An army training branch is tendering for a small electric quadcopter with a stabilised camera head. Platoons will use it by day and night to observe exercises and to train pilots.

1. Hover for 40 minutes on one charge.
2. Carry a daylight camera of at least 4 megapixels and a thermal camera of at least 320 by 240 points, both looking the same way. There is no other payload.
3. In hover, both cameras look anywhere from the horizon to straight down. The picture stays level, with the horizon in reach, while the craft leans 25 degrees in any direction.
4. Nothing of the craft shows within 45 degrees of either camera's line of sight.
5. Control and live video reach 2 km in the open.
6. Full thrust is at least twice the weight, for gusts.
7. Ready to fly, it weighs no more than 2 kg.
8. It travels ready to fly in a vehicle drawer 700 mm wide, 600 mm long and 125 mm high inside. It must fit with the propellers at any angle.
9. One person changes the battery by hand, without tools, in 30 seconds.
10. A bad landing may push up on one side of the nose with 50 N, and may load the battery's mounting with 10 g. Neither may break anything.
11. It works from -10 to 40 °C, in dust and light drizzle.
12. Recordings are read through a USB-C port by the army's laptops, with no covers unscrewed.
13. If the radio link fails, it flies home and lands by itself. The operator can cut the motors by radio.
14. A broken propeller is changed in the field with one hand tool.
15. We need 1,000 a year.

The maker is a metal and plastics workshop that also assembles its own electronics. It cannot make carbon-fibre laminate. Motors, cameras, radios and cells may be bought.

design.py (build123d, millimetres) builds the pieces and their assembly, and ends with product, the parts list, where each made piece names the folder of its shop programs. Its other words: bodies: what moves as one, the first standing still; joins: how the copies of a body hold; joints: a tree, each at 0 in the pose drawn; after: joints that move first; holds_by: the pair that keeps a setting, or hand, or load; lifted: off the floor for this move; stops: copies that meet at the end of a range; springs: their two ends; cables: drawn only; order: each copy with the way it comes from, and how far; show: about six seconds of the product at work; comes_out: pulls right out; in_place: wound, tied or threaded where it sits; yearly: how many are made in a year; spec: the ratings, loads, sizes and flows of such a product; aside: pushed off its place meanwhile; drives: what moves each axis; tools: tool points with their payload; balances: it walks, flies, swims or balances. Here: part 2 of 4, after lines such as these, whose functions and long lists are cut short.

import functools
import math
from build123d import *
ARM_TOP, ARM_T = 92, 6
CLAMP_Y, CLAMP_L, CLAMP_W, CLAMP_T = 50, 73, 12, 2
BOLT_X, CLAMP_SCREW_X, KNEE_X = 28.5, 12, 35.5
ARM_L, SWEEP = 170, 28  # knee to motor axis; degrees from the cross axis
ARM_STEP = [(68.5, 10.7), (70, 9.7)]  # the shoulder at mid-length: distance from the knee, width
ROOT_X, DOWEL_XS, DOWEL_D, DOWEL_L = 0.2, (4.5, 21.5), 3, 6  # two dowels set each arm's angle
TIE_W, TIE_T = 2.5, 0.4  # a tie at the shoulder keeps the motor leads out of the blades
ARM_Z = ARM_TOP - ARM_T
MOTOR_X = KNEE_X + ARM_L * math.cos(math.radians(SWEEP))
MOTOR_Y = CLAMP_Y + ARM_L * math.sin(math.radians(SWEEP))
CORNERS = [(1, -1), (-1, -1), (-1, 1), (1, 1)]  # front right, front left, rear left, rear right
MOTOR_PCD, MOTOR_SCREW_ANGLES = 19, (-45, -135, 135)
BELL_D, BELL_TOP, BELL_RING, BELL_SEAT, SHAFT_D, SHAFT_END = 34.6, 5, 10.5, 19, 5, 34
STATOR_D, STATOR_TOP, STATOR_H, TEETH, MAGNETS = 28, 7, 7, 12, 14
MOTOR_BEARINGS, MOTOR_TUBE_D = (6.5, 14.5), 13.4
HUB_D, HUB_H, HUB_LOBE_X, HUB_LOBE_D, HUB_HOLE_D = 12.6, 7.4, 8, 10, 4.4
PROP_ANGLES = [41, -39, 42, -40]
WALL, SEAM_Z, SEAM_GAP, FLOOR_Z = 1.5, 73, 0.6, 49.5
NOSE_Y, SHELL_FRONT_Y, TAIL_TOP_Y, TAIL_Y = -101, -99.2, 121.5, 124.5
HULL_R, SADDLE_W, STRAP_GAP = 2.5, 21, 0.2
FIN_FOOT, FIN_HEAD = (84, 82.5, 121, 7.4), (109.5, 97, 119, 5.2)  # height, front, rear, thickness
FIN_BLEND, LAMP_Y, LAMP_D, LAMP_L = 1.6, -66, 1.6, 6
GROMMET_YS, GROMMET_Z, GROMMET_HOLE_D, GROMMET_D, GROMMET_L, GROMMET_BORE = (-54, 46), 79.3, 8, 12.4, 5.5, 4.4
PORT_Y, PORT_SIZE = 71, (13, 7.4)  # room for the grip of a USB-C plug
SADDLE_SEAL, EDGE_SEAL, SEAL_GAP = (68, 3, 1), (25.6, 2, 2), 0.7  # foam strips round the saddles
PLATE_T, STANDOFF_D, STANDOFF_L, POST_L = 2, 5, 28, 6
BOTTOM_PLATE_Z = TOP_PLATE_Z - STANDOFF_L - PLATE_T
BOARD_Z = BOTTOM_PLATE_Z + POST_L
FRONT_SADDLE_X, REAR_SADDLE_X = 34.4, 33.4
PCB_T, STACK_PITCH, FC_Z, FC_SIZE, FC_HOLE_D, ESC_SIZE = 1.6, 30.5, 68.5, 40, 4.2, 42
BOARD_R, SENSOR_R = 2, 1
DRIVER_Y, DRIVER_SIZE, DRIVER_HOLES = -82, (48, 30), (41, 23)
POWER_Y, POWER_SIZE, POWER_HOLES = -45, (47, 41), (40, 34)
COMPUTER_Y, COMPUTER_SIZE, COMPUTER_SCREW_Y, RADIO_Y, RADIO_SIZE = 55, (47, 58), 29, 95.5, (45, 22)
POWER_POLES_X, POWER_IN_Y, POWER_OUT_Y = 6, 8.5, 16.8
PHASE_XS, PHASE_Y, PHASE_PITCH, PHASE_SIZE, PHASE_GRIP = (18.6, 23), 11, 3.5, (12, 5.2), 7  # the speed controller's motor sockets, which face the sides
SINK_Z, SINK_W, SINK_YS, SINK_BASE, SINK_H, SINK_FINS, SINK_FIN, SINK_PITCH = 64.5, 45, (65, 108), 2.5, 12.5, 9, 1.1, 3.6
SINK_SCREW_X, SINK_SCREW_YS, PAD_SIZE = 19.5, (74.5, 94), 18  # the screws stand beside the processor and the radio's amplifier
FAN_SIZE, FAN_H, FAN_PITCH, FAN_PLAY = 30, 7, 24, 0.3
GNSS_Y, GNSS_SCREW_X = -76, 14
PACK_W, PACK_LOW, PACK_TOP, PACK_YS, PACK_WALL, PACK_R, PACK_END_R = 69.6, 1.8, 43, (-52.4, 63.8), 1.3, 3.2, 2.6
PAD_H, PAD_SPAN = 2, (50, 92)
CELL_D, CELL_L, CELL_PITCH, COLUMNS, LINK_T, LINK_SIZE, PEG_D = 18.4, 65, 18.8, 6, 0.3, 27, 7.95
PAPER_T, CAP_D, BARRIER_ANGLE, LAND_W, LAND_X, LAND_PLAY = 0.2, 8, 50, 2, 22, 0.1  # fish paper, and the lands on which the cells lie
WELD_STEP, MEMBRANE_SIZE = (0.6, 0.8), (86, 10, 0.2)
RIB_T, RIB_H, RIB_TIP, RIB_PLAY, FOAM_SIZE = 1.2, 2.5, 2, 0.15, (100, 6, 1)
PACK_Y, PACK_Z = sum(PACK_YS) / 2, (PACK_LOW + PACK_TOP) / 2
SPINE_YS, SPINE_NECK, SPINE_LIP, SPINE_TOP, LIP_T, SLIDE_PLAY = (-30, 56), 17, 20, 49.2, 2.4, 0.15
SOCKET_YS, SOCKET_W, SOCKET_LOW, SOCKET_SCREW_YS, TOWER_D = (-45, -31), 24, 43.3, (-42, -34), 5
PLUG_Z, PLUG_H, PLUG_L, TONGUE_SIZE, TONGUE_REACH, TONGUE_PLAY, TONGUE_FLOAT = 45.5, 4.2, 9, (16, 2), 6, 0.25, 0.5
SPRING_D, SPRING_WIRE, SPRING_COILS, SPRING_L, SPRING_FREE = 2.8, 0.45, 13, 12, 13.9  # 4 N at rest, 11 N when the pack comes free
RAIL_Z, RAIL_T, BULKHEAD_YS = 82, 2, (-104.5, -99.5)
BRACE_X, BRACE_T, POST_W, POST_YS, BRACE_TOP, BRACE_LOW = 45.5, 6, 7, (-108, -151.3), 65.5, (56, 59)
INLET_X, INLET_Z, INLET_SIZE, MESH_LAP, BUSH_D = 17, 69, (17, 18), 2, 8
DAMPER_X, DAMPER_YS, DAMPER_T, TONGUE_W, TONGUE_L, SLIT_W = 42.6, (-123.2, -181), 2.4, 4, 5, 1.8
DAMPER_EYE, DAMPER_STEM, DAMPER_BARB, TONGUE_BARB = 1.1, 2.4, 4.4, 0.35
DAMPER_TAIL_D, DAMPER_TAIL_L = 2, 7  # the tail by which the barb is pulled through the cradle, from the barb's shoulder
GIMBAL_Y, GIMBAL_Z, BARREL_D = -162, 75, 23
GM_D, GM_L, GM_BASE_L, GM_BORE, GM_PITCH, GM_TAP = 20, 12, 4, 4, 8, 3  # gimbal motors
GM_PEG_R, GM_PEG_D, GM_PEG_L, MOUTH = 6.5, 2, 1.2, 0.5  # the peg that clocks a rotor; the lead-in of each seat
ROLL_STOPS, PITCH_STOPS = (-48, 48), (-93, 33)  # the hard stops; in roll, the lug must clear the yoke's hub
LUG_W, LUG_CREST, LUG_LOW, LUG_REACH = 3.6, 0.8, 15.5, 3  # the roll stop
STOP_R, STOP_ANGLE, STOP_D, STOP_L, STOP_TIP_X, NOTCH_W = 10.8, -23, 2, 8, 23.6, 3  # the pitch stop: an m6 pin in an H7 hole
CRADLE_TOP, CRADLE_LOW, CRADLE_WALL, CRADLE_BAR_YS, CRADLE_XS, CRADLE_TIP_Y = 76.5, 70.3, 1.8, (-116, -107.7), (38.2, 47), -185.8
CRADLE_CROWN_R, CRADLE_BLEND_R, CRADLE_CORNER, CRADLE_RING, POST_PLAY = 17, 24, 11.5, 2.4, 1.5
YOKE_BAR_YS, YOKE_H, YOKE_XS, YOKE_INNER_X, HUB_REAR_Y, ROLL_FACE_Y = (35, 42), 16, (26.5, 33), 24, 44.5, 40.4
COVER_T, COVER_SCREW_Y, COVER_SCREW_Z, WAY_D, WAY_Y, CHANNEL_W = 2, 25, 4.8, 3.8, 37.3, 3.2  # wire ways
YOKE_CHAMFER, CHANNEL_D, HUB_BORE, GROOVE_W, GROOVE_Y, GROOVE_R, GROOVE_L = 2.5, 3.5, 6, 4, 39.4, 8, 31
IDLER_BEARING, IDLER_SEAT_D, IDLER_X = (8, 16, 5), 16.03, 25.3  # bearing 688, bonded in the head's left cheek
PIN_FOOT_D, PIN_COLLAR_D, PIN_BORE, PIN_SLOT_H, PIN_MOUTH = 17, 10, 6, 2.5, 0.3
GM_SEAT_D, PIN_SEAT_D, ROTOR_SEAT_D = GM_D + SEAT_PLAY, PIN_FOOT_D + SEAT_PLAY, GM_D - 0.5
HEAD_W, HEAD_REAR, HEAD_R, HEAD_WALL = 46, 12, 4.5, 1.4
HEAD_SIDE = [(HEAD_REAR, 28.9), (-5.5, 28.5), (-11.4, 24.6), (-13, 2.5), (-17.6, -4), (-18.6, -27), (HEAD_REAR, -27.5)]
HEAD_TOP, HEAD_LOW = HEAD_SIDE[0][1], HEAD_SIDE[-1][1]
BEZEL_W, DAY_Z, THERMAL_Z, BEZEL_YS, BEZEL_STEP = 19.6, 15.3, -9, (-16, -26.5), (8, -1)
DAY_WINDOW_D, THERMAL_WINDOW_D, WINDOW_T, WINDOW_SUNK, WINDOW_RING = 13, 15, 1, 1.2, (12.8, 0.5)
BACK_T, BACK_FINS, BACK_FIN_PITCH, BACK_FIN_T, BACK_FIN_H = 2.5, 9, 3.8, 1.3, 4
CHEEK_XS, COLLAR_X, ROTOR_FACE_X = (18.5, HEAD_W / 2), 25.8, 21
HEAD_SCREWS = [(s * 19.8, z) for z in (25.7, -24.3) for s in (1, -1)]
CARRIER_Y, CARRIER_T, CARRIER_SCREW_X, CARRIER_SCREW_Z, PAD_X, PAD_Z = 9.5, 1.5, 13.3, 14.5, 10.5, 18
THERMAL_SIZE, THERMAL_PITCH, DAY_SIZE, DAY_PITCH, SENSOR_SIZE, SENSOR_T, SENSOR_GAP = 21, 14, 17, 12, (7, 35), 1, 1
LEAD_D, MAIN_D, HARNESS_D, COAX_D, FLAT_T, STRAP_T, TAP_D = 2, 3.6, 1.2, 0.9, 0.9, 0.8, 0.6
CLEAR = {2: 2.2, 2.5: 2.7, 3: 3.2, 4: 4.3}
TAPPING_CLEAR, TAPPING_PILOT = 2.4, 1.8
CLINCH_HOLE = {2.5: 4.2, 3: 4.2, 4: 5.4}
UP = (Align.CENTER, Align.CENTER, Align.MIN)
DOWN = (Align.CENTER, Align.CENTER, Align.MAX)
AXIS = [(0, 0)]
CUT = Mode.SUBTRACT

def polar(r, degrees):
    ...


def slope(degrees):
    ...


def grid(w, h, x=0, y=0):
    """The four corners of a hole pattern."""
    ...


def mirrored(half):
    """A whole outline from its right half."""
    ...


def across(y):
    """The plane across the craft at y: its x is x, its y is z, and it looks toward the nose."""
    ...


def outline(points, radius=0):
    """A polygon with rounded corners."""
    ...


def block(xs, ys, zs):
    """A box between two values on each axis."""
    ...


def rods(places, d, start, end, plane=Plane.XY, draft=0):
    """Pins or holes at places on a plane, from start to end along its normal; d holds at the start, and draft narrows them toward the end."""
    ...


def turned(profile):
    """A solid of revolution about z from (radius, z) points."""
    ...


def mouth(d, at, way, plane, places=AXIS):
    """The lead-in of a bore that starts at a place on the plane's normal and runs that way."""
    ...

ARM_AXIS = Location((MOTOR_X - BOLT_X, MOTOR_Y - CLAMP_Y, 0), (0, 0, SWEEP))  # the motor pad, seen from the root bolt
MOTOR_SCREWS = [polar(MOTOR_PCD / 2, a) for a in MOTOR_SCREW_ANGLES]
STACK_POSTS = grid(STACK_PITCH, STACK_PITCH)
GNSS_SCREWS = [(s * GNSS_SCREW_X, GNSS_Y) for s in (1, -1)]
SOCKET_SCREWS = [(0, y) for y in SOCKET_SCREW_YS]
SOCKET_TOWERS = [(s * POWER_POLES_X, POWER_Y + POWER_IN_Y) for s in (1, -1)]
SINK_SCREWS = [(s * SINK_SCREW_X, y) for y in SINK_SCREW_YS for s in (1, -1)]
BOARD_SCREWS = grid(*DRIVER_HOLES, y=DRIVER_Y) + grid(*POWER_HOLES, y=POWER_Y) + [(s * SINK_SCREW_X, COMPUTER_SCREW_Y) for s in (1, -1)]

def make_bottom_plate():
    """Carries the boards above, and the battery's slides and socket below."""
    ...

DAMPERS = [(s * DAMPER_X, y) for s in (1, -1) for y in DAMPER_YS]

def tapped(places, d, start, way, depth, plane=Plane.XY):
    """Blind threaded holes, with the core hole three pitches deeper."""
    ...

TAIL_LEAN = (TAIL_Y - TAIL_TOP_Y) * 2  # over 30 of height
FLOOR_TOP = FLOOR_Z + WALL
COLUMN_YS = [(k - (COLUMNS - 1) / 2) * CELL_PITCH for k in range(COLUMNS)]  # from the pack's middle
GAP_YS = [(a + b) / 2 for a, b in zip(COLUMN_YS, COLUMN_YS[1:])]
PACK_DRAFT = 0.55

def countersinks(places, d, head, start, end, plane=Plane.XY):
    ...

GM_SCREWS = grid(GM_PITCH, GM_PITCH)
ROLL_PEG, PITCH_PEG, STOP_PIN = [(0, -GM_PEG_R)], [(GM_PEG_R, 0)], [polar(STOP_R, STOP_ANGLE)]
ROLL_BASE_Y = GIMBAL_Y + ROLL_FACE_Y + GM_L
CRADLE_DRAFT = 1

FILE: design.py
def cradle_plan(inset):
    """A U, open toward the nose."""
    (inner, outer), (front, rear) = CRADLE_XS, CRADLE_BAR_YS
    corner, tip = (math.sqrt(2) - 1) * inset, CRADLE_TIP_Y + inset
    with BuildSketch(mode=Mode.PRIVATE) as plan:
        add(outline(mirrored([(outer - CRADLE_CORNER - corner, rear - inset), (outer - inset, rear - CRADLE_CORNER - corner), (outer - inset, tip), (inner + inset, tip),
                              (inner + inset, front - 4.5 + corner), (inner - 4.5 + corner, front + inset)])))
        fillet([v for v in plan.vertices() if abs(v.Y - tip) < 0.01], (outer - inner) / 2 - 0.4 - inset)
    return plan.face()


def cradle_arch(inset=0):
    """Seen from the nose: the motor's boss, blended into the top of the cross bar. With an inset it is open below."""
    r, blend, top, low = CRADLE_CROWN_R, CRADLE_BLEND_R, GIMBAL_Z + BARREL_D / 2, CRADLE_LOW - inset
    rise = CRADLE_TOP + blend - (top - r)
    foot = math.sqrt((r + blend) ** 2 - rise**2)
    touch = (foot * (r - inset) / (r + blend), top - r + rise * (r - inset) / (r + blend))
    keel = (math.sqrt((BARREL_D / 2) ** 2 - (GIMBAL_Z - low) ** 2), low)
    with BuildSketch(mode=Mode.PRIVATE) as arch:
        with BuildLine():
            RadiusArc((0, GIMBAL_Z - BARREL_D / 2), keel, -BARREL_D / 2)
            Polyline(keel, (60, low), (60, CRADLE_TOP - inset), (foot, CRADLE_TOP - inset))
            RadiusArc((foot, CRADLE_TOP - inset), touch, blend + inset)
            RadiusArc(touch, (0, top - inset), inset - r)
            mirror(about=Plane.YZ)
        make_face()
    return extrude(across(-100) * arch.sketch, amount=100, dir=(0, -1, 0), mode=Mode.PRIVATE)


def drafted(plan, inset, z, *ends):
    """A prism of plan(inset) that is widest at the height z and has draft toward each end."""
    return loft([Pos(0, 0, h) * plan(inset + abs(h - z) * slope(CRADLE_DRAFT)) for h in sorted((z, *ends))], ruled=True, mode=Mode.PRIVATE)


def post_hole(inset):
    """The opening round the right front post; a negative inset gives the ring round it."""
    w, h = BRACE_T / 2 + POST_PLAY - inset, POST_W / 2 + POST_PLAY - inset
    return outline(grid(2 * w, 2 * h, BRACE_X, POST_YS[1]), POST_PLAY - 1.6 * min(inset, 0))


def both_sides(shape):
    return [shape, shape.mirror(Plane.YZ)]


def roll_lug():
    """Reaches forward under the yoke's hub; the cross bar lands flat on one of its flanks at each end of the roll."""
    sin, cos = polar(1, ROLL_STOPS[1])[::-1]
    flank = lambda x: (x, GIMBAL_Z - (YOKE_H / 2 + x * sin) / cos)
    (front, rear), low, bar = CRADLE_BAR_YS, GIMBAL_Z - LUG_LOW, GIMBAL_Y + YOKE_BAR_YS[1]
    section = across(bar) * outline(mirrored([(LUG_W / 2, low), flank(LUG_W / 2), flank(LUG_CREST / 2)]))
    with BuildPart(mode=Mode.PRIVATE) as lug:
        extrude(section, amount=LUG_REACH, taper=0.6)
        extrude(section, amount=bar - front - 1, taper=-0.6)
        root = Plane.XY.offset(low - 0.2) * outline(grid(LUG_W + 0.3, rear - front - 2, y=(front + rear) / 2 - 0.6))
        extrude(root, amount=LUG_LOW - BARREL_D / 2 + 0.9, taper=-CRADLE_DRAFT)
    return lug.part


@functools.cache
def cradle_skin():
    reach = BARREL_D / 2 + 1
    with BuildPart(mode=Mode.PRIVATE) as skin:
        add(drafted(cradle_plan, 0, GIMBAL_Z, GIMBAL_Z - reach, GIMBAL_Z + reach))
        add(both_sides(drafted(post_hole, -CRADLE_RING, GIMBAL_Z, CRADLE_LOW - 1, CRADLE_TOP + 1)))
        add(cradle_arch(), mode=Mode.INTERSECT)
        add(roll_lug())
    return skin.part


@functools.cache
def cradle_room():
    """Cored from below into a channel, with holes for the posts and the dampers' stems."""
    with BuildPart(mode=Mode.PRIVATE) as room:
        add(drafted(cradle_plan, CRADLE_WALL - 0.1, CRADLE_LOW - 0.5, GIMBAL_Z + BARREL_D / 2))
        add(cradle_arch(CRADLE_WALL), mode=Mode.INTERSECT)
        add(block((-BARREL_D / 2 - 0.6, BARREL_D / 2 + 0.6), (-130, -100), (50, 100)), mode=CUT)
        add(both_sides(drafted(post_hole, -CRADLE_WALL - 0.2, CRADLE_TOP, CRADLE_LOW - 1)), mode=CUT)
        add(both_sides(drafted(post_hole, -0.15, CRADLE_LOW - 0.5, CRADLE_TOP + 0.5)))
        for x, y in DAMPERS:
            add(block((x - DAMPER_STEM / 2, x + DAMPER_STEM / 2), (y - DAMPER_T / 2, y + DAMPER_T / 2), (CRADLE_TOP - CRADLE_WALL - 0.5, CRADLE_TOP + 0.5)))
    return room.part


def cradle_seat(past=1):
    """The roll motor's pocket, screw holes and wire hole, all drawn toward the nose."""
    front, rear = CRADLE_BAR_YS
    return (rods([(0, GIMBAL_Z)], GM_D + 0.1, -ROLL_BASE_Y, -front + 1, Plane.XZ, draft=-0.6)
            + rods([(x, GIMBAL_Z + z) for x, z in GM_SCREWS], CLEAR[2], -rear - past, -ROLL_BASE_Y, Plane.XZ)
            + rods([(0, GIMBAL_Z)], 7, -rear - past, -ROLL_BASE_Y, Plane.XZ))


def make_cradle():
    """The damped frame of the gimbal. Its rings go round the front posts without touching them."""
    with BuildPart() as cradle:
        add(cradle_skin())
        add(cradle_room(), mode=CUT)
        add(cradle_seat(), mode=CUT)
    return cradle.part


def damper_section():
    """An eye for the rail's tongue, two legs that meet in a V, and a barbed stem for the cradle. Heights as on the craft."""
    eye, stem, under = TONGUE_W / 2 + DAMPER_EYE, DAMPER_STEM / 2, CRADLE_TOP - CRADLE_WALL
    with BuildSketch(mode=Mode.PRIVATE) as section:
        add(outline(mirrored([(0.5, under - 3), (DAMPER_BARB / 2, under - 0.6), (DAMPER_BARB / 2, under), (stem, under), (stem, CRADLE_TOP), (DAMPER_BARB / 2, CRADLE_TOP),
                              (eye, RAIL_Z - DAMPER_EYE), (eye, RAIL_Z + RAIL_T + DAMPER_EYE - 0.5), (eye - 0.5, RAIL_Z + RAIL_T + DAMPER_EYE)])))
        add(block((-TONGUE_W / 2, TONGUE_W / 2), (RAIL_Z, RAIL_Z + RAIL_T), (-1, 0)).faces().sort_by(Axis.Z)[-1], mode=CUT)
        add(outline(mirrored([(0.6, CRADLE_TOP + 1.4), (1.6, RAIL_Z - DAMPER_EYE)]), 0.3), mode=CUT)
    return section.face()


def make_damper():
    with BuildPart() as damper:
        extrude(damper_section(), amount=DAMPER_T / 2, both=True)
        add(rods(AXIS, DAMPER_TAIL_D, 0, DAMPER_TAIL_L, across(CRADLE_TOP - CRADLE_WALL)))
    return damper.part


COVER_SCREWS = [(COVER_SCREW_Y, s * COVER_SCREW_Z) for s in (1, -1)]
SINK_M2 = 4.6  # countersink for ISO 10642 M2


def yoke_side(end):
    """A barrel on the end of an arm, seen along the pitch axis."""
    with BuildSketch(mode=Mode.PRIVATE) as side:
        Circle(BARREL_D / 2)
        Rectangle(end, YOKE_H, align=(Align.MIN, Align.CENTER))
        fillet([v for v in side.vertices() if 1 < v.X < BARREL_D / 2], 3.2)
    return side.sketch


def make_yoke():
    """Turns about the roll axis and carries the head between its barrels. Origin: where the axes cross."""
    (front, rear), (inner, outer), r = YOKE_BAR_YS, YOKE_XS, BARREL_D / 2
    with BuildPart() as yoke:
        with BuildSketch() as plan:
            add(outline(mirrored([(outer - YOKE_CHAMFER, rear), (outer, rear - YOKE_CHAMFER), (outer, -r - 1), (inner, -r - 1), (inner, r + 3), (YOKE_INNER_X, front)])))
            fillet([v for v in plan.vertices() if abs(v.Y - front) < 0.01], 4.2)
        extrude(amount=r + 1, both=True)
        extrude(Plane.YZ * yoke_side(rear + 1), amount=outer, both=True, mode=Mode.INTERSECT)
        add(rods(AXIS, BARREL_D, -front, -HUB_REAR_Y, Plane.XZ))
        # seat of the roll motor's rotor
        add(rods(AXIS, ROTOR_SEAT_D, -ROLL_FACE_Y, -HUB_REAR_Y, Plane.XZ) + mouth(ROTOR_SEAT_D, -HUB_REAR_Y, 1, Plane.XZ), mode=CUT)
        add(rods(AXIS, HUB_BORE, -front, -HUB_REAR_Y, Plane.XZ) + rods(GM_SCREWS + ROLL_PEG, CLEAR[2], -front, -HUB_REAR_Y, Plane.XZ), mode=CUT)
        # the wires lie in an open groove along the cross bar, and pass a short straight hole at each corner
        with BuildSketch():
            with Locations((0, GROOVE_Y - GROOVE_R)):
                SlotCenterToCenter(GROOVE_L, 2 * GROOVE_R)
        extrude(amount=GROOVE_W / 2, both=True, mode=CUT)
        add(rods([(WAY_Y, 0)], WAY_D, -outer, outer, Plane.YZ), mode=CUT)
        # seats of the pitch motor, the idler pin and the stop pin, and the wire channels
        add(rods(STOP_PIN, STOP_D, 0, -outer, Plane.YZ), mode=CUT)
        for s, seat in ((1, GM_SEAT_D), (-1, PIN_SEAT_D)):
            add(rods(AXIS, seat, 0, s * outer, Plane.YZ) + mouth(seat, s * outer, -s, Plane.YZ), mode=CUT)
            with BuildSketch(Plane.YZ.offset(s * outer)):
                SlotCenterPoint((WAY_Y / 2, 0), (WAY_Y, 0), CHANNEL_W)
            extrude(amount=-s * CHANNEL_D, mode=CUT)
            add(rods(COVER_SCREWS, 2, s * outer, s * (YOKE_INNER_X - 0.5), Plane.YZ), mode=CUT)
    return yoke.part


def make_yoke_cover():
    """The flange on which the pitch motor or the idler pin stops in its barrel; it closes the wire channel. Its outer face is on top."""
    with BuildPart() as cover:
        extrude(yoke_side(YOKE_BAR_YS[1] - YOKE_CHAMFER), amount=COVER_T)
        add(countersinks(GM_SCREWS + COVER_SCREWS, 2, SINK_M2, COVER_T, 0), mode=CUT)
    return cover.part


PIN_FOOT_L, PIN_SHOULDER = YOKE_XS[1] - YOKE_XS[0], YOKE_XS[1] - IDLER_X
PIN_L = PIN_SHOULDER + IDLER_BEARING[2]


def make_idler_pin():
    """Hollow stub axle for the camera wires. Its foot stands in the left barrel, with z = 0 against the cover."""
    bore, r, collar, foot, c = PIN_BORE / 2, IDLER_BEARING[0] / 2, PIN_COLLAR_D / 2, PIN_FOOT_D / 2, PIN_MOUTH
    with BuildPart() as pin:
        add(turned([(bore, 0), (foot, 0), (foot, PIN_FOOT_L - c), (foot - c, PIN_FOOT_L), (collar, PIN_FOOT_L), (collar, PIN_SHOULDER), (r, PIN_SHOULDER), (r, PIN_L - c), (r - c, PIN_L),
                    (bore + c, PIN_L), (bore, PIN_L - c)]))
        add(block((0, foot + 1), (-CHANNEL_W / 2, CHANNEL_W / 2), (0, PIN_SLOT_H)), mode=CUT)
        add(tapped(GM_SCREWS, 2, 0, 1, GM_TAP + 0.6), mode=CUT)
    return pin.part


def head_body(wall):
    """The head without its bezel: a stepped side profile with rounded edges, and sides that close in by 1 degree toward the face."""
    rear = HEAD_REAR + 6
    side = outline([(rear, HEAD_TOP + 6 * slope(1.3)), *HEAD_SIDE[1:-1], (rear, HEAD_LOW - 6 * slope(1.1))])
    with BuildPart(mode=Mode.PRIVATE) as half:
        with BuildSketch(Plane.YZ.offset(-2)) as profile:
            add(side)
            if wall:
                offset(amount=-wall, kind=Kind.INTERSECTION)
            fillet([v for v in profile.vertices() if -6 < v.Y < 6], 6)
            fillet([v for v in profile.vertices() if abs(v.Y) > 20 and v.X < 0], HEAD_R + 0.5 - wall)
        extrude(amount=HEAD_W / 2 + 2 - wall)
        fillet([e for e in half.faces().sort_by(Axis.X)[-1].edges() if e.center().Y < rear - 2], HEAD_R - wall)
    with BuildPart(mode=Mode.PRIVATE) as body:
        add(half.part.rotate(Axis((HEAD_W / 2, HEAD_REAR, 0), (0, 0, 1)), -1))
        split(bisect_by=Plane.YZ, keep=Keep.TOP)
        split(bisect_by=across(HEAD_REAR + bool(wall)), keep=Keep.TOP)
        mirror(about=Plane.YZ)
    return body.part


def bezel(wall):
    """The raised band round both windows, which stands further out for the thermal lens."""
    (upper, lower), (high, low) = BEZEL_YS, BEZEL_STEP
    with BuildPart(mode=Mode.PRIVATE) as band:
        with BuildSketch(across(-8)):
            SlotCenterPoint((0, (DAY_Z - 0.8 + THERMAL_Z) / 2), (0, THERMAL_Z), BEZEL_W + 0.4 - 2 * wall)
        extrude(amount=20, taper=1)
        step = [(0, 30), (upper + wall, 30), (upper + wall, high - wall / 2), (lower + wall, low - wall / 2), (lower + wall, -30), (0, -30)]
        with BuildSketch(Plane.YZ) as side:
            add(outline(step))
            fillet([v for v in side.vertices() if abs(v.Y) < 20], 2.5)
        extrude(amount=BEZEL_W, both=True, mode=Mode.INTERSECT)
    return band.part


WINDOWS = [(DAY_Z, BEZEL_YS[0], DAY_WINDOW_D), (THERMAL_Z, BEZEL_YS[1], THERMAL_WINDOW_D)]
WINDOW_SEAT = WINDOW_SUNK + WINDOW_T


@functools.cache
def head_skin():
    with BuildPart(mode=Mode.PRIVATE) as skin:
        add(head_body(0))
        add(bezel(0))
        for z, y, d in WINDOWS:
            add(rods([(0, z)], d + 0.1, -y - WINDOW_SEAT, -y, Plane.XZ, draft=-2) + mouth(d + 0.1, -y, -1, Plane.XZ, [(0, z)]), mode=CUT)
            add(rods([(0, z)], d + 0.1 + 2 * MOUTH, -y, -y + 3, Plane.XZ, draft=-2), mode=CUT)
    return skin.part


@functools.cache
def head_room():
    """The hollow of the head front, with slots for the cheeks and a boss in each corner."""
    with BuildPart(mode=Mode.PRIVATE) as room:
        add(head_body(HEAD_WALL))
        add(bezel(HEAD_WALL))
        for z, y, d in WINDOWS:
            add(rods([(0, z)], BEZEL_W - 1, -y - WINDOW_SEAT - 1, -y, Plane.XZ), mode=CUT)
            add(rods([(0, z)], d - 2, -y - WINDOW_SEAT - 2, -y - WINDOW_SEAT + 0.5, Plane.XZ))
        for x, z in HEAD_SCREWS:
            sx, sz = math.copysign(1, x), math.copysign(1, z)
            with BuildSketch(across(HEAD_REAR)):
                with Locations((x + 2 * sx, z + 2 * sz)):
                    RectangleRounded(7.8, 7.8, 1.9)
            extrude(amount=32, taper=-0.6, mode=CUT)
        add(rods(HEAD_SCREWS, TAPPING_PILOT, -HEAD_REAR - 0.5, -HEAD_REAR + 9, Plane.XZ, draft=0.5))
        r = BARREL_D / 2 + 0.15
        with BuildSketch(Plane.YZ):
            Circle(r)
            add(outline([(0, r), (0, -r), (HEAD_REAR + 1, -r - 0.25), (HEAD_REAR + 1, r + 0.25)]))
        extrude(amount=HEAD_W / 2 + 1, both=True)
    return room.part


def make_head_front():
    """Origin: where the gimbal's axes cross."""
    with BuildPart() as shell:
        add(head_skin())
        add(head_room(), mode=CUT)
    return shell.part


CARRIER_SCREWS = grid(2 * CARRIER_SCREW_X, 2 * CARRIER_SCREW_Z)
FIN_XS = [(k - (BACK_FINS - 1) / 2) * BACK_FIN_PITCH for k in range(BACK_FINS)]


def stop_notch():
    """The arc in the left collar that the yoke's stop pin runs in; its ends are the pitch stops."""
    spare = math.degrees((NOTCH_W - STOP_D) / 2 / STOP_R)
    start, end = (STOP_ANGLE + at + s * spare for at, s in zip(PITCH_STOPS, (1, -1)))
    with BuildSketch(mode=Mode.PRIVATE) as notch:
        SlotArc(Edge.make_three_point_arc(*[polar(STOP_R, a) for a in (start, (start + end) / 2, end)]), NOTCH_W)
    return notch.sketch


def make_head_back():
    """Finned wall that cools the cameras, with a cheek and collar on each side. Origin: where the gimbal's axes cross."""
    wall, r = HEAD_REAR + BACK_T, BARREL_D / 2
    with BuildPart() as back:
        with BuildSketch(across(wall)):
            with Locations((0, (HEAD_TOP + HEAD_LOW) / 2)):
                RectangleRounded(HEAD_W, HEAD_TOP - HEAD_LOW, HEAD_R)
        extrude(amount=BACK_T)
        for x in FIN_XS:
            add(block((x - BACK_FIN_T / 2, x + BACK_FIN_T / 2), (wall, wall + BACK_FIN_H), (HEAD_LOW + 1.5, HEAD_TOP - 1.5)))
        for s in (1, -1):
            with BuildSketch(across(HEAD_REAR)) as pad:  # for the camera carrier
                half = [(PAD_X, PAD_Z), (CHEEK_XS[0] - 2.5, PAD_Z), (CHEEK_XS[0], r), (CHEEK_XS[1], r)]
                add(outline([(s * x, z) for x, z in half + [(x, -z) for x, z in reversed(half)]]))
                fillet([v for v in pad.vertices() if abs(abs(v.X) - CHEEK_XS[0]) < 0.01], 3.1)
            extrude(amount=HEAD_REAR - CARRIER_Y)
            with BuildSketch(Plane.YZ.offset(s * CHEEK_XS[0])):
                Circle(r)
                Rectangle(HEAD_REAR, BARREL_D, align=(Align.MIN, Align.CENTER))
            extrude(amount=s * (CHEEK_XS[1] - CHEEK_XS[0]))
            add(rods(AXIS, BARREL_D, s * CHEEK_XS[1], s * COLLAR_X, Plane.YZ))
        # the rotor's seat on the right; on the left the bearing's, through which the rotor's screws go in on their driver
        add(rods(AXIS, ROTOR_SEAT_D, ROTOR_FACE_X, COLLAR_X, Plane.YZ) + mouth(ROTOR_SEAT_D, COLLAR_X, -1, Plane.YZ), mode=CUT)
        add(rods(GM_SCREWS + PITCH_PEG, CLEAR[2], 0, ROTOR_FACE_X, Plane.YZ), mode=CUT)
        add(rods(AXIS, IDLER_SEAT_D, 0, -COLLAR_X, Plane.YZ) + mouth(IDLER_SEAT_D, -COLLAR_X, 1, Plane.YZ), mode=CUT)
        extrude(Plane.YZ.offset(-COLLAR_X) * stop_notch(), amount=COLLAR_X - CHEEK_XS[1], dir=(1, 0, 0), mode=CUT)
        add(rods(HEAD_SCREWS, TAPPING_CLEAR, -HEAD_REAR, -wall, Plane.XZ), mode=CUT)
        add(rods(CARRIER_SCREWS, 2, -CARRIER_Y, -wall, Plane.XZ), mode=CUT)
    return back.part


THERMAL_SCREWS = [(s * THERMAL_PITCH / 2, THERMAL_Z + s * THERMAL_PITCH / 2) for s in (1, -1)]
DAY_SCREWS = [(s * DAY_PITCH / 2, DAY_Z) for s in (1, -1)]


def make_camera_carrier():
    """Holds both cameras in line and leads their heat to the head back."""
    wide, narrow = CHEEK_XS[0] - 2.3, PAD_X + 1
    with BuildPart() as carrier:
        with BuildSketch():
            add(outline(mirrored([(narrow, THERMAL_Z - 12), (narrow, -PAD_Z), (wide, -PAD_Z), (wide, PAD_Z), (narrow, PAD_Z), (narrow, DAY_Z + 9)]), 1))
            with Locations(*CARRIER_SCREWS, *THERMAL_SCREWS, *DAY_SCREWS):
                Circle(CLEAR[2] / 2, mode=CUT)
        extrude(amount=CARRIER_T)
    return carrier.part


# ---------------------------------------------------------------- Boards of our own: the bare laminate

def board(size, holes, hole_d, thick=PCB_T, radius=BOARD_R):
    with BuildPart() as laminate:
        with BuildSketch():
            RectangleRounded(*size, radius)
            if holes:
                with Locations(*holes):
                    Circle(hole_d / 2, mode=CUT)
        extrude(amount=thick)
    return laminate.part


SENSOR_X = -14.3
SENSOR_HOLES = [(-CARRIER_SCREW_X - SENSOR_X, s * CARRIER_SCREW_Z) for s in (1, -1)]


def make_gimbal_driver():
    return board(DRIVER_SIZE, grid(*DRIVER_HOLES), CLEAR[2.5])


def make_power_board():
    poles = [(s * POWER_POLES_X, y) for s in (1, -1) for y in (POWER_IN_Y, POWER_OUT_Y)]
    return board(POWER_SIZE, grid(*POWER_HOLES) + poles, CLEAR[2.5])


def make_flight_controller():
    return board((FC_SIZE, FC_SIZE), STACK_POSTS, FC_HOLE_D)


def make_head_sensor_board():
    return board(SENSOR_SIZE, SENSOR_HOLES, CLEAR[2], SENSOR_T, SENSOR_R)


# ---------------------------------------------------------------- Bought: rotor motor. z = 0 is its mounting face, the leads leave toward -x

MOTOR_FOOT_T = 4
BELL_LOW = BELL_TOP + BELL_RING
PROP_THREAD = BELL_SEAT + HUB_H - 1

def make_motor_base():
    """Four-footed base with the bearing tube; a shoulder in the tube keeps the bearings apart."""
    (first, second), tube = MOTOR_BEARINGS, MOTOR_TUBE_D / 2
    feet = [polar(MOTOR_PCD / 2, a) for a in (45, *MOTOR_SCREW_ANGLES)]
    with BuildPart() as base:
        with BuildSketch():
            Circle(8.5)
            for angle in (45, -45):
                SlotCenterToCenter(MOTOR_PCD, 6, rotation=angle)
        extrude(amount=-MOTOR_FOOT_T)
        add(rods(AXIS, 2 * tube, 0, -second))
        add(rods(AXIS, 11, 0, -first) + rods(AXIS, 9.6, 0, -second) + rods(AXIS, 11, 5 - second, -second) + rods(feet, 3, 0, -MOTOR_FOOT_T), mode=CUT)
    return base.part


def make_motor_stator():
    """Twelve hammer-headed teeth of 0.2 mm laminations."""
    with BuildPart() as stator:
        with BuildSketch(Plane.XY.offset(-STATOR_TOP)):
            Circle(STATOR_D / 2)
            Circle(STATOR_D / 2 - 0.9, mode=CUT)
            with PolarLocations(STATOR_D / 2, TEETH, 180 / TEETH):
                Rectangle(3, 1.4, mode=CUT)
            with PolarLocations(10.5, TEETH):
                Rectangle(6, 1.8)
            Circle(8)
            Circle(MOTOR_TUBE_D / 2, mode=CUT)
        extrude(amount=-STATOR_H)
    return stator.part


def make_motor_winding():
    """A coil on each tooth, joined by the ring of links between them."""
    with BuildPart() as winding:
        with BuildSketch(Plane.YZ.offset(8.2), mode=Mode.PRIVATE) as turn:
            with Locations((0, -STATOR_TOP - STATOR_H / 2)):
                RectangleRounded(4.1, STATOR_H + 3.2, 1.6)
                Rectangle(1.8, STATOR_H, mode=CUT)
        coil = extrude(turn.sketch, amount=4.6, mode=Mode.PRIVATE)
        with PolarLocations(0, TEETH):
            add(coil)
        add(turned([(7.2, -STATOR_TOP + 0.4), (8.6, -STATOR_TOP + 0.4), (8.6, -STATOR_TOP + 1.3), (7.2, -STATOR_TOP + 1.3)]))
    return winding.part


def make_motor_bell():
    """Flux ring, spoked end, shaft, and the screw that keeps the shaft in its bearings."""
    r, shaft, (first, second) = BELL_D / 2, SHAFT_D / 2, MOTOR_BEARINGS
    with BuildPart() as bell:
        add(turned([(0, 0.4), (3.3, 0.4), (3.3, 5 - first), (shaft, 5 - first), (shaft, -second), (3.4, -second), (3.4, -BELL_SEAT + 2), (7, -BELL_SEAT + 2), (r - 1, -BELL_LOW + 0.8),
                    (r - 1, -BELL_TOP), (r, -BELL_TOP), (r, -BELL_LOW), (r - 1.6, -BELL_LOW - 1.2), (7, -BELL_SEAT), (shaft, -BELL_SEAT), (shaft, -SHAFT_END + 0.5), (shaft - 0.5, -SHAFT_END), (0, -SHAFT_END)]))
        with BuildSketch(Plane.XY.offset(-BELL_SEAT)):
            with PolarLocations(0, 6):
                add(outline([(8, -2.6), (14, -6), (14, 6), (8, 2.6)], 1.4))
        extrude(amount=5, mode=CUT)
    return bell.part


def make_motor_magnets():
    """Fourteen curved magnets in their bed of resin."""
    r = BELL_D / 2 - 1
    with BuildPart() as magnets:
        with BuildSketch(Plane.XY.offset(-STATOR_TOP + 0.3)):
            Circle(r)
            Circle(STATOR_D / 2 + 0.3, mode=CUT)
            with PolarLocations(STATOR_D / 2, MAGNETS):
                Rectangle(3.4, 1, mode=CUT)
        extrude(amount=-STATOR_H - 0.6)
    return magnets.part


def tube(bore, outside, length):
    with BuildPart() as ring:
        Cylinder(outside / 2, length, align=UP)
        Cylinder(bore / 2, length, align=UP, mode=CUT)
    return ring.part


def make_bearing_inner_ring():
    return tube(5, 6.9, 5)


def make_bearing_outer_ring():
    return tube(7.35, 11, 5)


def make_idler_inner_ring():
    return tube(IDLER_BEARING[0], 10.6, IDLER_BEARING[2])


def make_idler_outer_ring():
    return tube(11.1, *IDLER_BEARING[1:])


# ---------------------------------------------------------------- Bought: gimbal motor, cameras and electronics

def make_gimbal_stator():
    """Base with the encoder, bearing tube and windings; its socket lies in the slot. z = 0 is its mounting face."""
    r = GM_D / 2
    with BuildPart() as stator:
        add(turned([(GM_BORE / 2 + 0.8, 0), (r, 0), (r, GM_BASE_L), (5, GM_BASE_L), (5, GM_BASE_L + 0.6), (7.8, GM_BASE_L + 0.6), (7.8, GM_L - GM_TAP - 0.8), (GM_BORE / 2 + 0.8, GM_L - GM_TAP - 0.8)]))
        add(rods(GM_SCREWS, 2, 0, GM_TAP + 0.7), mode=CUT)
        add(block((2, r + 1), (-CHANNEL_W / 2, CHANNEL_W / 2), (0, 2.5)), mode=CUT)
    return stator.part


def make_gimbal_rotor():
    """Magnet bell on a hollow shaft, in the stator's coordinates."""
    r, bore, floor = GM_D / 2 - 0.3, GM_BORE / 2, GM_L - GM_TAP - 0.6
    with BuildPart() as rotor:
        add(turned([(bore, 2.6), (bore + 0.78, 2.6), (bore + 0.78, floor), (8.1, floor), (8.1, GM_BASE_L + 0.3), (r, GM_BASE_L + 0.3), (r, GM_L), (bore, GM_L)]))
        add(rods(GM_SCREWS, 2, GM_L, GM_L - GM_TAP - 0.3), mode=CUT)
        add(rods([(GM_PEG_R, 0)], GM_PEG_D, GM_L, GM_L + GM_PEG_L))
    return rotor.part


CAMERA_Y = CARRIER_Y - CARRIER_T  # the plane on which both cameras stand
THERMAL_FEET = [(x, z - THERMAL_Z) for x, z in THERMAL_SCREWS]
DAY_FEET = [(x, z - DAY_Z) for x, z in DAY_SCREWS]


def make_thermal_camera():
    reach = CAMERA_Y - BEZEL_YS[1] - WINDOW_SEAT - 1.4
    with BuildPart() as camera:
        with BuildSketch():
            RectangleRounded(THERMAL_SIZE, THERMAL_SIZE, 2)
        extrude(amount=15)
        add(turned([(0, 15), (8, 15), (8, 19), (6.2, 20.5), (6.2, reach), (5, reach), (0, reach - 1)]))
        add(rods(THERMAL_FEET, 2, 0, 4), mode=CUT)
    return camera.part


def make_day_camera():
    reach = CAMERA_Y - BEZEL_YS[0] - WINDOW_SEAT - 1.4
    with BuildPart() as camera:
        with BuildSketch():
            RectangleRounded(DAY_SIZE, DAY_SIZE, 1.5)
        extrude(amount=6)
        add(turned([(0, 6), (7, 6), (7, 11), (6, 11), (6, 15), (6.8, 15), (6.8, reach), (4.5, reach), (0, reach - 1)]))  # M12 x 0.5 lens
        add(rods(DAY_FEET, 2, 0, 4), mode=CUT)
    return camera.part


def disc(d, thick):
    with BuildPart() as piece:
        Cylinder(d / 2, thick, align=UP)
    return piece.part


def make_day_window():
    return disc(DAY_WINDOW_D, WINDOW_T)


def make_thermal_window():
    return disc(THERMAL_WINDOW_D, WINDOW_T)


def make_window_ring():
    return tube(WINDOW_RING[0], THERMAL_WINDOW_D, WINDOW_RING[1])


def make_light_pipe():
    return disc(LAMP_D, LAMP_L)


def module(size, holes, hole_d, *parts):
    """A bought board with its larger parts as blocks: (x range, y range, z range)."""
    with BuildPart() as unit:
        add(board(size, holes, hole_d))
        add([block(*part) for part in parts])
    return unit.part


def phase_key(wall):
    """Outline of a motor plug's nose; two cut corners key it. With a wall it is the socket's."""
    w, h = (v / 2 - 0.7 + wall for v in PHASE_SIZE)
    return outline(mirrored([(w, -h), (w, h - 1.2), (w - 1.2, h)]))


PHASE_Z, PHASE_NOSE, PHASE_TIGHT = PCB_T + PHASE_SIZE[1] / 2, 3.6, 0.02  # above the board's underside; how far the plug goes in, and how tightly
PHASE_SOCKETS = [Plane((sx * PHASE_XS[1], sy * PHASE_Y, PHASE_Z), x_dir=(0, sx, 0), z_dir=(sx, 0, 0)) for sx, sy in CORNERS]


def make_speed_controller():
    fets = [((s * 5, s * 17.5), (y - 2.2, y + 2.2), (PCB_T, PCB_T + 1.2)) for s in (1, -1) for y in (-7.8, -2.6, 2.6, 7.8)]
    with BuildPart() as controller:
        add(module((ESC_SIZE, ESC_SIZE), STACK_POSTS, CLEAR[3], *fets, ((-5.5, 5.5), (16, 20.5), (PCB_T, PCB_T + 3)), ((-9, 9), (-15, 15), (-1.5, 0))))
        for seat in PHASE_SOCKETS:
            extrude(seat * phase_key(0.7), amount=PHASE_XS[0] - PHASE_XS[1])
            extrude(seat * phase_key(0), amount=-PHASE_NOSE, mode=CUT)
    return controller.part


def make_motor_plug():
    """z = 0 is the socket's mouth; the three leads leave the top of its grip."""
    with BuildPart() as plug:
        Box(*PHASE_SIZE, PHASE_GRIP, align=UP)
        extrude(phase_key(PHASE_TIGHT), amount=-PHASE_NOSE)
    return plug.part


CHIP_TOP = SINK_Z - 0.8 - BOARD_Z


def cooled(size, y, holes, spacers, *parts):
    """A bought board at y under the heat sink, which stops on the spacers round its screws."""
    local = lambda places: [(u, v - y) for u, v in places]
    with BuildPart() as unit:
        add(module(size, local(holes), CLEAR[2.5], *parts))
        add(rods(local(spacers), 4.6, 0, SINK_Z - BOARD_Z))
        add(rods(local(spacers), CLEAR[2.5], 0, SINK_Z - BOARD_Z), mode=CUT)
    return unit.part


def make_computer():
    """Its USB-C socket looks down through the floor."""
    chip, port, half, mouth_z = SINK_SCREW_YS[0] - COMPUTER_Y, PORT_Y - COMPUTER_Y, PAD_SIZE / 2, FLOOR_TOP + 0.2 - BOARD_Z
    with BuildPart() as computer:
        add(cooled(COMPUTER_SIZE, COMPUTER_Y, BOARD_SCREWS[-2:], SINK_SCREWS[:2], ((-half, half), (chip - half, chip + half), (PCB_T, CHIP_TOP)), ((-15, 15), (-28.5, -24), (PCB_T, PCB_T + 3)),
                   ((7, 14.5), (1, 5.5), (PCB_T, PCB_T + 3)), ((-12, 12), (-18, 8), (-1.5, 0)), ((-5, 5), (22, 26), (-1.5, 0))))
        with BuildSketch(Plane.XY.offset(mouth_z)):
            with Locations((0, port)):
                SlotOverall(8.94, 3.16)
                SlotOverall(8.34, 2.56, mode=CUT)
        extrude(amount=-mouth_z)
    return computer.part


def make_port_cap():
    """Flush with the floor, since the pack slides over it; a notch takes a fingernail."""
    with BuildPart() as cap:
        with BuildSketch():
            RectangleRounded(*PORT_SIZE, 2)
        extrude(amount=WALL)
        add(block((-2, 2), (PORT_SIZE[1] / 2 - 1.5, PORT_SIZE[1] / 2), (0, 0.8)), mode=CUT)
    return cap.part


def slab(w, h, thick):
    with BuildPart() as piece:
        Box(w, h, thick, align=UP)
    return piece.part


def make_thermal_pad():
    """Drawn at its free thickness; the heat sink squeezes it by 20 per cent."""
    return slab(PAD_SIZE, PAD_SIZE, 1)


def make_fan():
    with BuildPart() as fan:
        with BuildSketch():
            RectangleRounded(FAN_SIZE, FAN_SIZE, 2.5)
            Circle(FAN_SIZE / 2 - 1, mode=CUT)
            Circle(7.5)
            with PolarLocations(10.5, 7):
                Rectangle(9, 1, rotation=20)
            with Locations(*grid(FAN_PITCH, FAN_PITCH)):
                Circle(TAPPING_PILOT / 2, mode=CUT)
        extrude(amount=FAN_H)
    return fan.part


def make_satellite_receiver():
    """z = 0 is the top of its board, which lies under the top plate; its antenna and its lamp look up through the plate."""
    lamp = LAMP_Y - GNSS_Y
    with BuildPart() as receiver:
        with Locations((0, 0, -PCB_T)):
            add(module((2 * GNSS_SCREW_X + 6, 24), [(x, 0) for x, _ in GNSS_SCREWS], CLEAR[2.5], ((-9, 9), (-9, 8.5), (PCB_T, PCB_T + 4.5)), ((-8, 8), (-7, 7), (-2.5, 0)),
                       ((-0.8, 0.8), (lamp - 0.5, lamp + 0.5), (PCB_T, PCB_T + 0.8))))
    return receiver.part


def make_radio():
    """Its can lies under the heat sink; its sockets are underneath, where they are reached with the bottom shell off."""
    return cooled(RADIO_SIZE, RADIO_Y, [], SINK_SCREWS[2:], ((-15, 15), (-10.5, 9), (PCB_T, CHIP_TOP)), ((-5, 5), (-9.5, -5.5), (-1.5, 0)),
                  *[((s * 14, s * 17), (6, 9), (-2, 0)) for s in (1, -1)])


def make_fin_antenna():
    return slab(14, 19, 0.6)


def make_tail_antenna():
    return slab(36, 10, 0.6)


SOCKET_TAP, TONGUE_COLLAR = 5, (19, 4, 2)  # the collar's width and length, and the wall behind it


def tongue(play):
    """The blades' carrier with its collar; with play it is the room in which it floats."""
    (w, h), (wide, long, wall), face = TONGUE_SIZE, TONGUE_COLLAR, SOCKET_YS[1]
    zs = (PLUG_Z - h / 2 - play, PLUG_Z + h / 2 + play)
    return [block((-w / 2 - play, w / 2 + play), (face - wall, SPINE_YS[0] + TONGUE_REACH), zs), block((-wide / 2 - play, wide / 2 + play), (face - wall - long, face - wall), zs)]


def make_battery_socket():
    """Screwed under the bottom plate, which takes the plugging force; two towers pass the plate and bring its pins to the power board."""
    with BuildPart() as socket:
        add(block((-SOCKET_W / 2, SOCKET_W / 2), SOCKET_YS, (SOCKET_LOW, BOTTOM_PLATE_Z)))
        add(rods(SOCKET_TOWERS, TOWER_D, BOTTOM_PLATE_Z, BOARD_Z) + rods(SOCKET_TOWERS, 2.5, BOARD_Z, BOARD_Z + PCB_T + 0.6))
        add(tongue(TONGUE_FLOAT) + rods(SOCKET_SCREWS, 2.5, BOTTOM_PLATE_Z, BOTTOM_PLATE_Z - SOCKET_TAP), mode=CUT)
    return socket.part


def make_socket_tongue():
    """Floats sideways and up and down in the socket, so that the slides alone carry the pack."""
    with BuildPart() as carrier:
        add(tongue(0))
        chamfer(carrier.faces().sort_by(Axis.Y)[-1].edges(), 0.6)
    return carrier.part


def make_battery_plug():
    """Its collar is caught behind the spine's front wall. Origin: the middle of its mouth."""
    w, zs, (slot_w, slot_h) = SOCKET_W / 2 - 1, (-PLUG_H / 2, PLUG_H / 2), (v / 2 + TONGUE_PLAY for v in TONGUE_SIZE)
    with BuildPart() as plug:
        add(block((-w, w), (0, PLUG_L), zs))
        add(block((-w - 1.5, w + 1.5), (PACK_WALL, PLUG_L), zs))
        add(block((-slot_w, slot_w), (0, TONGUE_REACH + 0.5), (-slot_h, slot_h)), mode=CUT)
        chamfer(plug.faces().sort_by(Axis.Y)[0].inner_wires()[0].edges(), MOUTH)
    return plug.part


MONITOR_YS = (SPINE_YS[0] + PLUG_L + 4, SPINE_YS[1] - PACK_WALL - 0.3)
MONITOR_Z = PACK_Z + CELL_PITCH / 2 + CELL_D / 2


def make_pack_monitor():
    """Potted; it fills the spine, and lies on the cells with its thermistor."""
    half, top = SPINE_NECK - PACK_WALL - 0.1, SPINE_TOP - PACK_WALL - 0.2 - MONITOR_Z
    with BuildPart() as monitor:
        add(block((-half, half), MONITOR_YS, (0, 3.6)))
        add(block((-4, 4), (MONITOR_YS[0] - 4, MONITOR_YS[0]), (0, 3.6)))
        for y in (-8, 0, 8, 44):
            add(block((-11, 11), (y - 3, y + 3), (3.6, top)))
    return monitor.part


def make_cell():
    """Flat-topped, for welding."""
    r, rim = CELL_D / 2, CELL_L - PAPER_T
    with BuildPart() as cell:
        add(turned([(0, 0), (r - 0.4, 0), (r, 0.5), (r, rim - 0.5), (r - 0.4, rim), (CAP_D / 2, rim), (CAP_D / 2, CELL_L), (0, CELL_L)]))
    return cell.part


def make_cell_ring():
    """Keeps the link off the can's rim at the positive end."""
    return tube(CAP_D + 1, CELL_D - 0.2, PAPER_T)


def make_cell_barrier():
    """Stuck along a cell where it faces the next pair in the series."""
    r = CELL_D / 2
    with BuildPart() as strip:
        revolve((Plane.XZ * outline(grid(PAPER_T, CELL_L - 2, r + PAPER_T / 2))).rotate(Axis.Z, -BARRIER_ANGLE / 2), Axis.Z, BARRIER_ANGLE)
    return strip.part


def make_vent_membrane():
    return slab(*MEMBRANE_SIZE)


def make_saddle_seal():
    """Drawn at its free thickness; the saddle's wall squeezes it by 30 per cent."""
    return slab(*SADDLE_SEAL)


def make_edge_seal():
    """Drawn at its free thickness; the shell's leaning side squeezes its upper edge by 30 per cent."""
    return slab(*EDGE_SEAL)


def make_inlet_mesh():
    return slab(*(v + 2 * MESH_LAP for v in INLET_SIZE), 0.3)


def make_wire_bush():
    """z = 0 is the back of the bulkhead."""
    r, thick = BUSH_D / 2, BULKHEAD_YS[1] - BULKHEAD_YS[0]
    with BuildPart() as bush:
        add(turned([(r - 1.2, -1), (r + 1.5, -1), (r + 1.5, 0), (r, 0), (r, thick), (r - 1.2, thick)]))
    return bush.part


def make_cell_cushion():
    """Drawn at its free thickness; the cell links squeeze it by 30 per cent."""
    return slab(*FOAM_SIZE)


def make_landing_pad():
    with BuildPart() as pad:
        Cone(4.2, 5, PAD_H, align=DOWN)
    return pad.part


def make_lead_grommet():
    """z = 0 is the outside of the wall."""
    bore, neck = GROMMET_BORE / 2, GROMMET_HOLE_D / 2
    with BuildPart() as grommet:
        add(turned([(bore + 0.5, -WALL - 1), (neck, -WALL - 1), (neck + 0.6, -WALL), (neck, -WALL), (neck, 0), (GROMMET_D / 2, 0), (GROMMET_D / 2 - 0.3, 1.4), (bore + 1.1, GROMMET_L), (bore, GROMMET_L), (bore, -WALL)]))
    return grommet.part


FC_GROMMET_L, FC_GROMMET_SQUEEZE = FC_Z - BOARD_Z + 1.4, 1


def make_board_grommet():
    """Spacer and damper in one: the flight controller sits in its groove."""
    groove, neck = FC_Z - BOARD_Z - PCB_T, FC_HOLE_D / 2
    with BuildPart() as grommet:
        add(turned([(1.55, 0), (3, 0), (3, groove), (neck, groove), (neck, groove + PCB_T), (2.8, groove + PCB_T), (2.6, FC_GROMMET_L), (1.55, FC_GROMMET_L)]))
    return grommet.part


TIE_AT = ARM_STEP[1][0] + TIE_W / 2 + 0.2  # against the arm's shoulder
TIE_ARM_W = ARM_STEP[1][1] + 0.04


def make_cable_tie():
    """Round the arm and the three leads under it; z = 0 is the arm's underside."""
    loop = lambda t: outline(mirrored([(1.6 * LEAD_D + t / 2, -LEAD_D - 0.1 - t), (TIE_ARM_W / 2 + t, -t / 2), (TIE_ARM_W / 2 + t, ARM_T + t)]), t)
    with BuildPart() as tie:
        extrude(Plane.YZ * (loop(TIE_T) - loop(0)), amount=TIE_W / 2, both=True)
        add(block((-1.6, 1.6), (-1.4, 1.4), (-LEAD_D - 1.7, -LEAD_D - 0.3)))
    return tie.part


# ---------------------------------------------------------------- Bought: fasteners

HEADS = {"ISO4762": {2: (3.8, 2, 1.5), 2.5: (4.5, 2.5, 2), 3: (5.5, 3, 2.5), 4: (7, 4, 3)}, "ISO7380": {2.5: (4.7, 1.4, 1.5), 3: (5.7, 1.65, 2)},
         "ISO10642": {2: (4.48, 1.24, 1.3), 3: (6.72, 1.86, 2)}, "ISO7045": {2: (4, 1.6, 1.5)}, "TAPPING": {2.2: (4.2, 1.83, 1.5)}}  # across, high, key


def screw(standard, d, length):
    across_head, high, key = HEADS[standard][d]
    r, big = d / 2, across_head / 2
    tip = [(0, -length), (0.2, -length), (r, 0.8 * d - length)] if standard == "TAPPING" else [(0, -length), (0.77 * r, -length), (r, 0.12 * d - length)]
    head = {"ISO4762": [(r, 0), (big, 0), (big, 0.9 * high), (0.9 * big, high), (0, high)],
            "ISO7380": [(r, 0), (big, 0), (big, 0.15 * high), (0.9 * big, 0.4 * high), (0.68 * big, 0.76 * high), (0.45 * big, high), (0, high)],
            "ISO10642": [(r, -high), (big, 0), (0, 0)]}.get(standard, [(r, 0), (big, 0), (big, 0.5 * high), (0.64 * big, high), (0, high)])
    with BuildPart() as piece:
        add(turned(tip + head))
        with BuildSketch(Plane.XY.offset(head[-1][1])):
            RegularPolygon(key / 2, 6, major_radius=False)
        extrude(amount=-0.6 * high, mode=CUT)
    return piece.part


def press_nut(d, body, high):
    with BuildPart() as nut:
        Cylinder(body / 2, high, align=UP)
        Cylinder(CLINCH_HOLE[d] / 2, 0.9, align=DOWN)
        Cylinder(d / 2, 10, mode=CUT)
    return nut.part


def make_propeller_nut():
    with BuildPart() as nut:
        with BuildSketch():
            RegularPolygon(4, 6, major_radius=False)
        extrude(amount=4.7)
        add(turned([(0, 0), (4, 0), (4.7, 0.6), (4.7, 4.1), (4, 4.7), (0, 4.7)]), mode=Mode.INTERSECT)
        add(turned([(0, 4.7), (3.75, 4.7), (3.2, 6.2), (0, 6.2)]))
        Cylinder(SHAFT_D / 2, 20, mode=CUT)
    return nut.part


def make_arm_bolt():
    return screw("ISO4762", 4, 14)


def make_motor_screw():
    return screw("ISO4762", 3, 10)


def make_clamp_screw():
    return screw("ISO7380", 3, 12)


def make_standoff_screw():
    return screw("ISO7380", 3, 6)


def make_stack_screw():
    return screw("ISO7380", 3, 16)


def make_slide_screw():
    return screw("ISO10642", 3, 16)


def make_frame_screw():
    return screw("ISO7380", 2.5, 6)


def make_nose_screw():
    return screw("ISO7380", 2.5, 8)


def make_brace_screw():
    return screw("ISO4762", 2.5, 10)


def make_sink_screw():
    return screw("ISO7380", 2.5, 12)


def make_short_frame_screw():
    return screw("ISO7380", 2.5, 4)


def make_rail_screw():
    return screw("ISO7045", 2, 6)


def make_shell_screw():
    return screw("ISO4762", 2.5, 6)


def make_cover_screw():
    return screw("ISO10642", 2, 5)


def make_short_gimbal_screw():
    return screw("ISO4762", 2, 5)


def make_long_gimbal_screw():
    return screw("ISO4762", 2, 8)


def make_head_screw():
    return screw("TAPPING", 2.2, 9.5)


def make_fan_screw():
    return screw("TAPPING", 2.2, 6.5)


def dowel(d, length):
    r, c = d / 2, d / 10
    with BuildPart() as pin:
        add(turned([(0, 0), (r - c, 0), (r, c), (r, length - c), (r - c, length), (0, length)]))
    return pin.part


def make_arm_dowel():
    return dowel(DOWEL_D, DOWEL_L)


def make_stop_pin():
    return dowel(STOP_D, STOP_L)


def make_press_nut_m3():
    return press_nut(3, 6.3, 1.5)


def make_press_nut_m4():
    return press_nut(4, 7.9, 2)


BOLT_WASHER_T, MOTOR_WASHER_T, NUT_WASHER_T = 1.2, 1, 1


def make_bolt_washer():
    return tube(4.1, 7, BOLT_WASHER_T)


def make_motor_washer():
    return tube(3.1, 5.6, MOTOR_WASHER_T)


def make_propeller_washer():
    return tube(5.3, 10, NUT_WASHER_T)


def make_standoff():
    return tube(3, STANDOFF_D, STANDOFF_L)


def make_board_post():
    return tube(2.5, CLINCH_HOLE[2.5], POST_L)


def make_stack_post():
    return tube(3, CLINCH_HOLE[3], POST_L)


def make_sensor_spacer():
    return tube(2.2, 4, SENSOR_GAP)


def make_shell_insert():
    with BuildPart() as insert:
        add(rods(AXIS, 3.5, 0, -4))
        add(rods(AXIS, 2.5, 0, -4), mode=CUT)
    return insert.part


# ---------------------------------------------------------------- Places

ABOVE, BELOW, RIGHT, LEFT, FRONT, REAR = (0, 0, 1), (0, 0, -1), (1, 0, 0), (-1, 0, 0), (0, -1, 0), (0, 1, 0)


def facing(point, z_dir, x_dir=None):
    return Plane(point, x_dir=x_dir, z_dir=z_dir).location


def level(places, z, way=ABOVE):
    return [facing((x, y, z), way, RIGHT) for x, y in places]


GIMBAL = Pos(0, GIMBAL_Y, GIMBAL_Z)


def lengthwise(places, y, way):
    """Places (x, z) in the gimbal, on the plane at y."""
    return [GIMBAL * facing((x, y, z), way, RIGHT) for x, z in places]


def sideways(places, x, way):
    """Places (y, z) in the gimbal, on the plane at x."""
    return [GIMBAL * facing((x, y, z), way, REAR) for y, z in places]


ARMS = [facing((sx * BOLT_X, sy * CLAMP_Y, ARM_Z + ARM_T / 2), (0, 0, sx * sy), (sx, 0, 0)) for sx, sy in CORNERS]
MOTORS = [facing((sx * MOTOR_X, sy * MOTOR_Y, ARM_Z), ABOVE, (sx * polar(1, SWEEP)[0], sy * polar(1, SWEEP)[1], 0)) for sx, sy in CORNERS]
ROTORS = [Location((sx * MOTOR_X, sy * MOTOR_Y, ARM_Z), (0, 0, angle)) for (sx, sy), angle in zip(CORNERS, PROP_ANGLES)]
MOTOR_SCREW_SEATS = [Pos(*tuple((arm * ARM_AXIS * Pos(*p)).position)[:2], ARM_TOP) for arm in ARMS for p in MOTOR_SCREWS]
MOTOR_BEARING_SEATS = [motor * Pos(0, 0, -depth) for motor in MOTORS for depth in MOTOR_BEARINGS]
HUB_LOW = -BELL_SEAT - HUB_H
ROLL_MOTOR = facing((0, ROLL_BASE_Y, GIMBAL_Z), FRONT, BELOW)
PITCH_MOTOR = sideways(AXIS, YOKE_XS[1], LEFT)[0]
IDLER = sideways(AXIS, -YOKE_XS[1], RIGHT)[0]
IDLER_RINGS = IDLER * Pos(0, 0, PIN_SHOULDER)
COVERS = [*sideways(AXIS, YOKE_XS[1], RIGHT), *sideways(AXIS, -YOKE_XS[1], LEFT)]
COVER_X = YOKE_XS[1] + COVER_T
SENSOR_Y = CAMERA_Y - SENSOR_GAP
SENSOR_SCREWS, PLAIN_CARRIER_SCREWS = ([p for p in CARRIER_SCREWS if p[0] * s > 0] for s in (-1, 1))
CELLS = [facing((-way * CELL_L / 2, PACK_Y + y, PACK_Z + s * CELL_PITCH / 2), (way, 0, 0)) for y, way in zip(COLUMN_YS, (1, -1) * 3) for s in (1, -1)]
LINKS = [facing((way * CELL_L / 2, PACK_Y + y, PACK_Z), (way, 0, 0), REAR) for y, way in zip(GAP_YS, (1, -1) * 3)]
TERMINALS = [facing((-CELL_L / 2, PACK_Y + y, PACK_Z), LEFT, REAR) for y in (COLUMN_YS[0], COLUMN_YS[-1])]
CUSHIONS = [facing((s * (PACK_W / 2 - PACK_WALL), PACK_Y, PACK_Z + k * CELL_PITCH / 2), (-s, 0, 0), REAR) for s in (1, -1) for k in (1, -1)]
PADS = [facing((x, y, PACK_LOW + abs(x) * slope(PACK_DRAFT)), (-math.copysign(slope(PACK_DRAFT), x), 0, 1), REAR) for x, y in grid(*PAD_SPAN, y=PACK_Y)]
FIN_LEAN = (FIN_FOOT[3] - FIN_HEAD[3]) / 2 / (FIN_HEAD[0] - WALL - FIN_FOOT[0])
FIN_ANTENNA_Y, FIN_ANTENNA_Z, TAIL_ANTENNA_Z = 108, 97, 79.4
FIN_ANTENNA = facing((FIN_FOOT[3] / 2 - WALL - FIN_LEAN * (FIN_ANTENNA_Z - FIN_FOOT[0]), FIN_ANTENNA_Y, FIN_ANTENNA_Z), (-1, 0, -FIN_LEAN), REAR)
TAIL_SLOPE = TAIL_LEAN / (30 - 1.1)
TAIL_ANTENNA = facing((0, TAIL_Y - WALL - TAIL_SLOPE * (TAIL_ANTENNA_Z - SEAM_Z - 1.1), TAIL_ANTENNA_Z), (0, -1, -TAIL_SLOPE), RIGHT)
BARRIERS = [facing((0, PACK_Y + y, PACK_Z + s * CELL_PITCH / 2), RIGHT, REAR) for y in COLUMN_YS[:-1] for s in (1, -1)]
SADDLE_SEALS = level([(0, y + s * (SADDLE_W + WALL + 0.3) / 2) for y in (-CLAMP_Y, CLAMP_Y) for s in (1, -1)], ARM_Z)
EDGE_SEALS = [facing((sx * (FRONT_SADDLE_X, REAR_SADDLE_X)[sy > 0], sy * CLAMP_Y, ARM_Z - PLATE_T / 2), (sx, 0, 0), REAR) for sx, sy in CORNERS]
MOTOR_PLUGS = [Pos(0, 0, BOARD_Z) * seat.location for seat in PHASE_SOCKETS]
BOARD_TOP = BOARD_Z + PCB_T
SPRING_Z = FLOOR_TOP + SPRING_D / 2 + 0.05

if __name__ == "__main__":
    made = functools.cache(lambda make: make())

    def copies(make, places):
        return [place * made(make) for place in places]

    assembly = Compound(children=[
        Location((0, 0, BOTTOM_PLATE_Z)) * make_bottom_plate(),  # Bottom plate-1
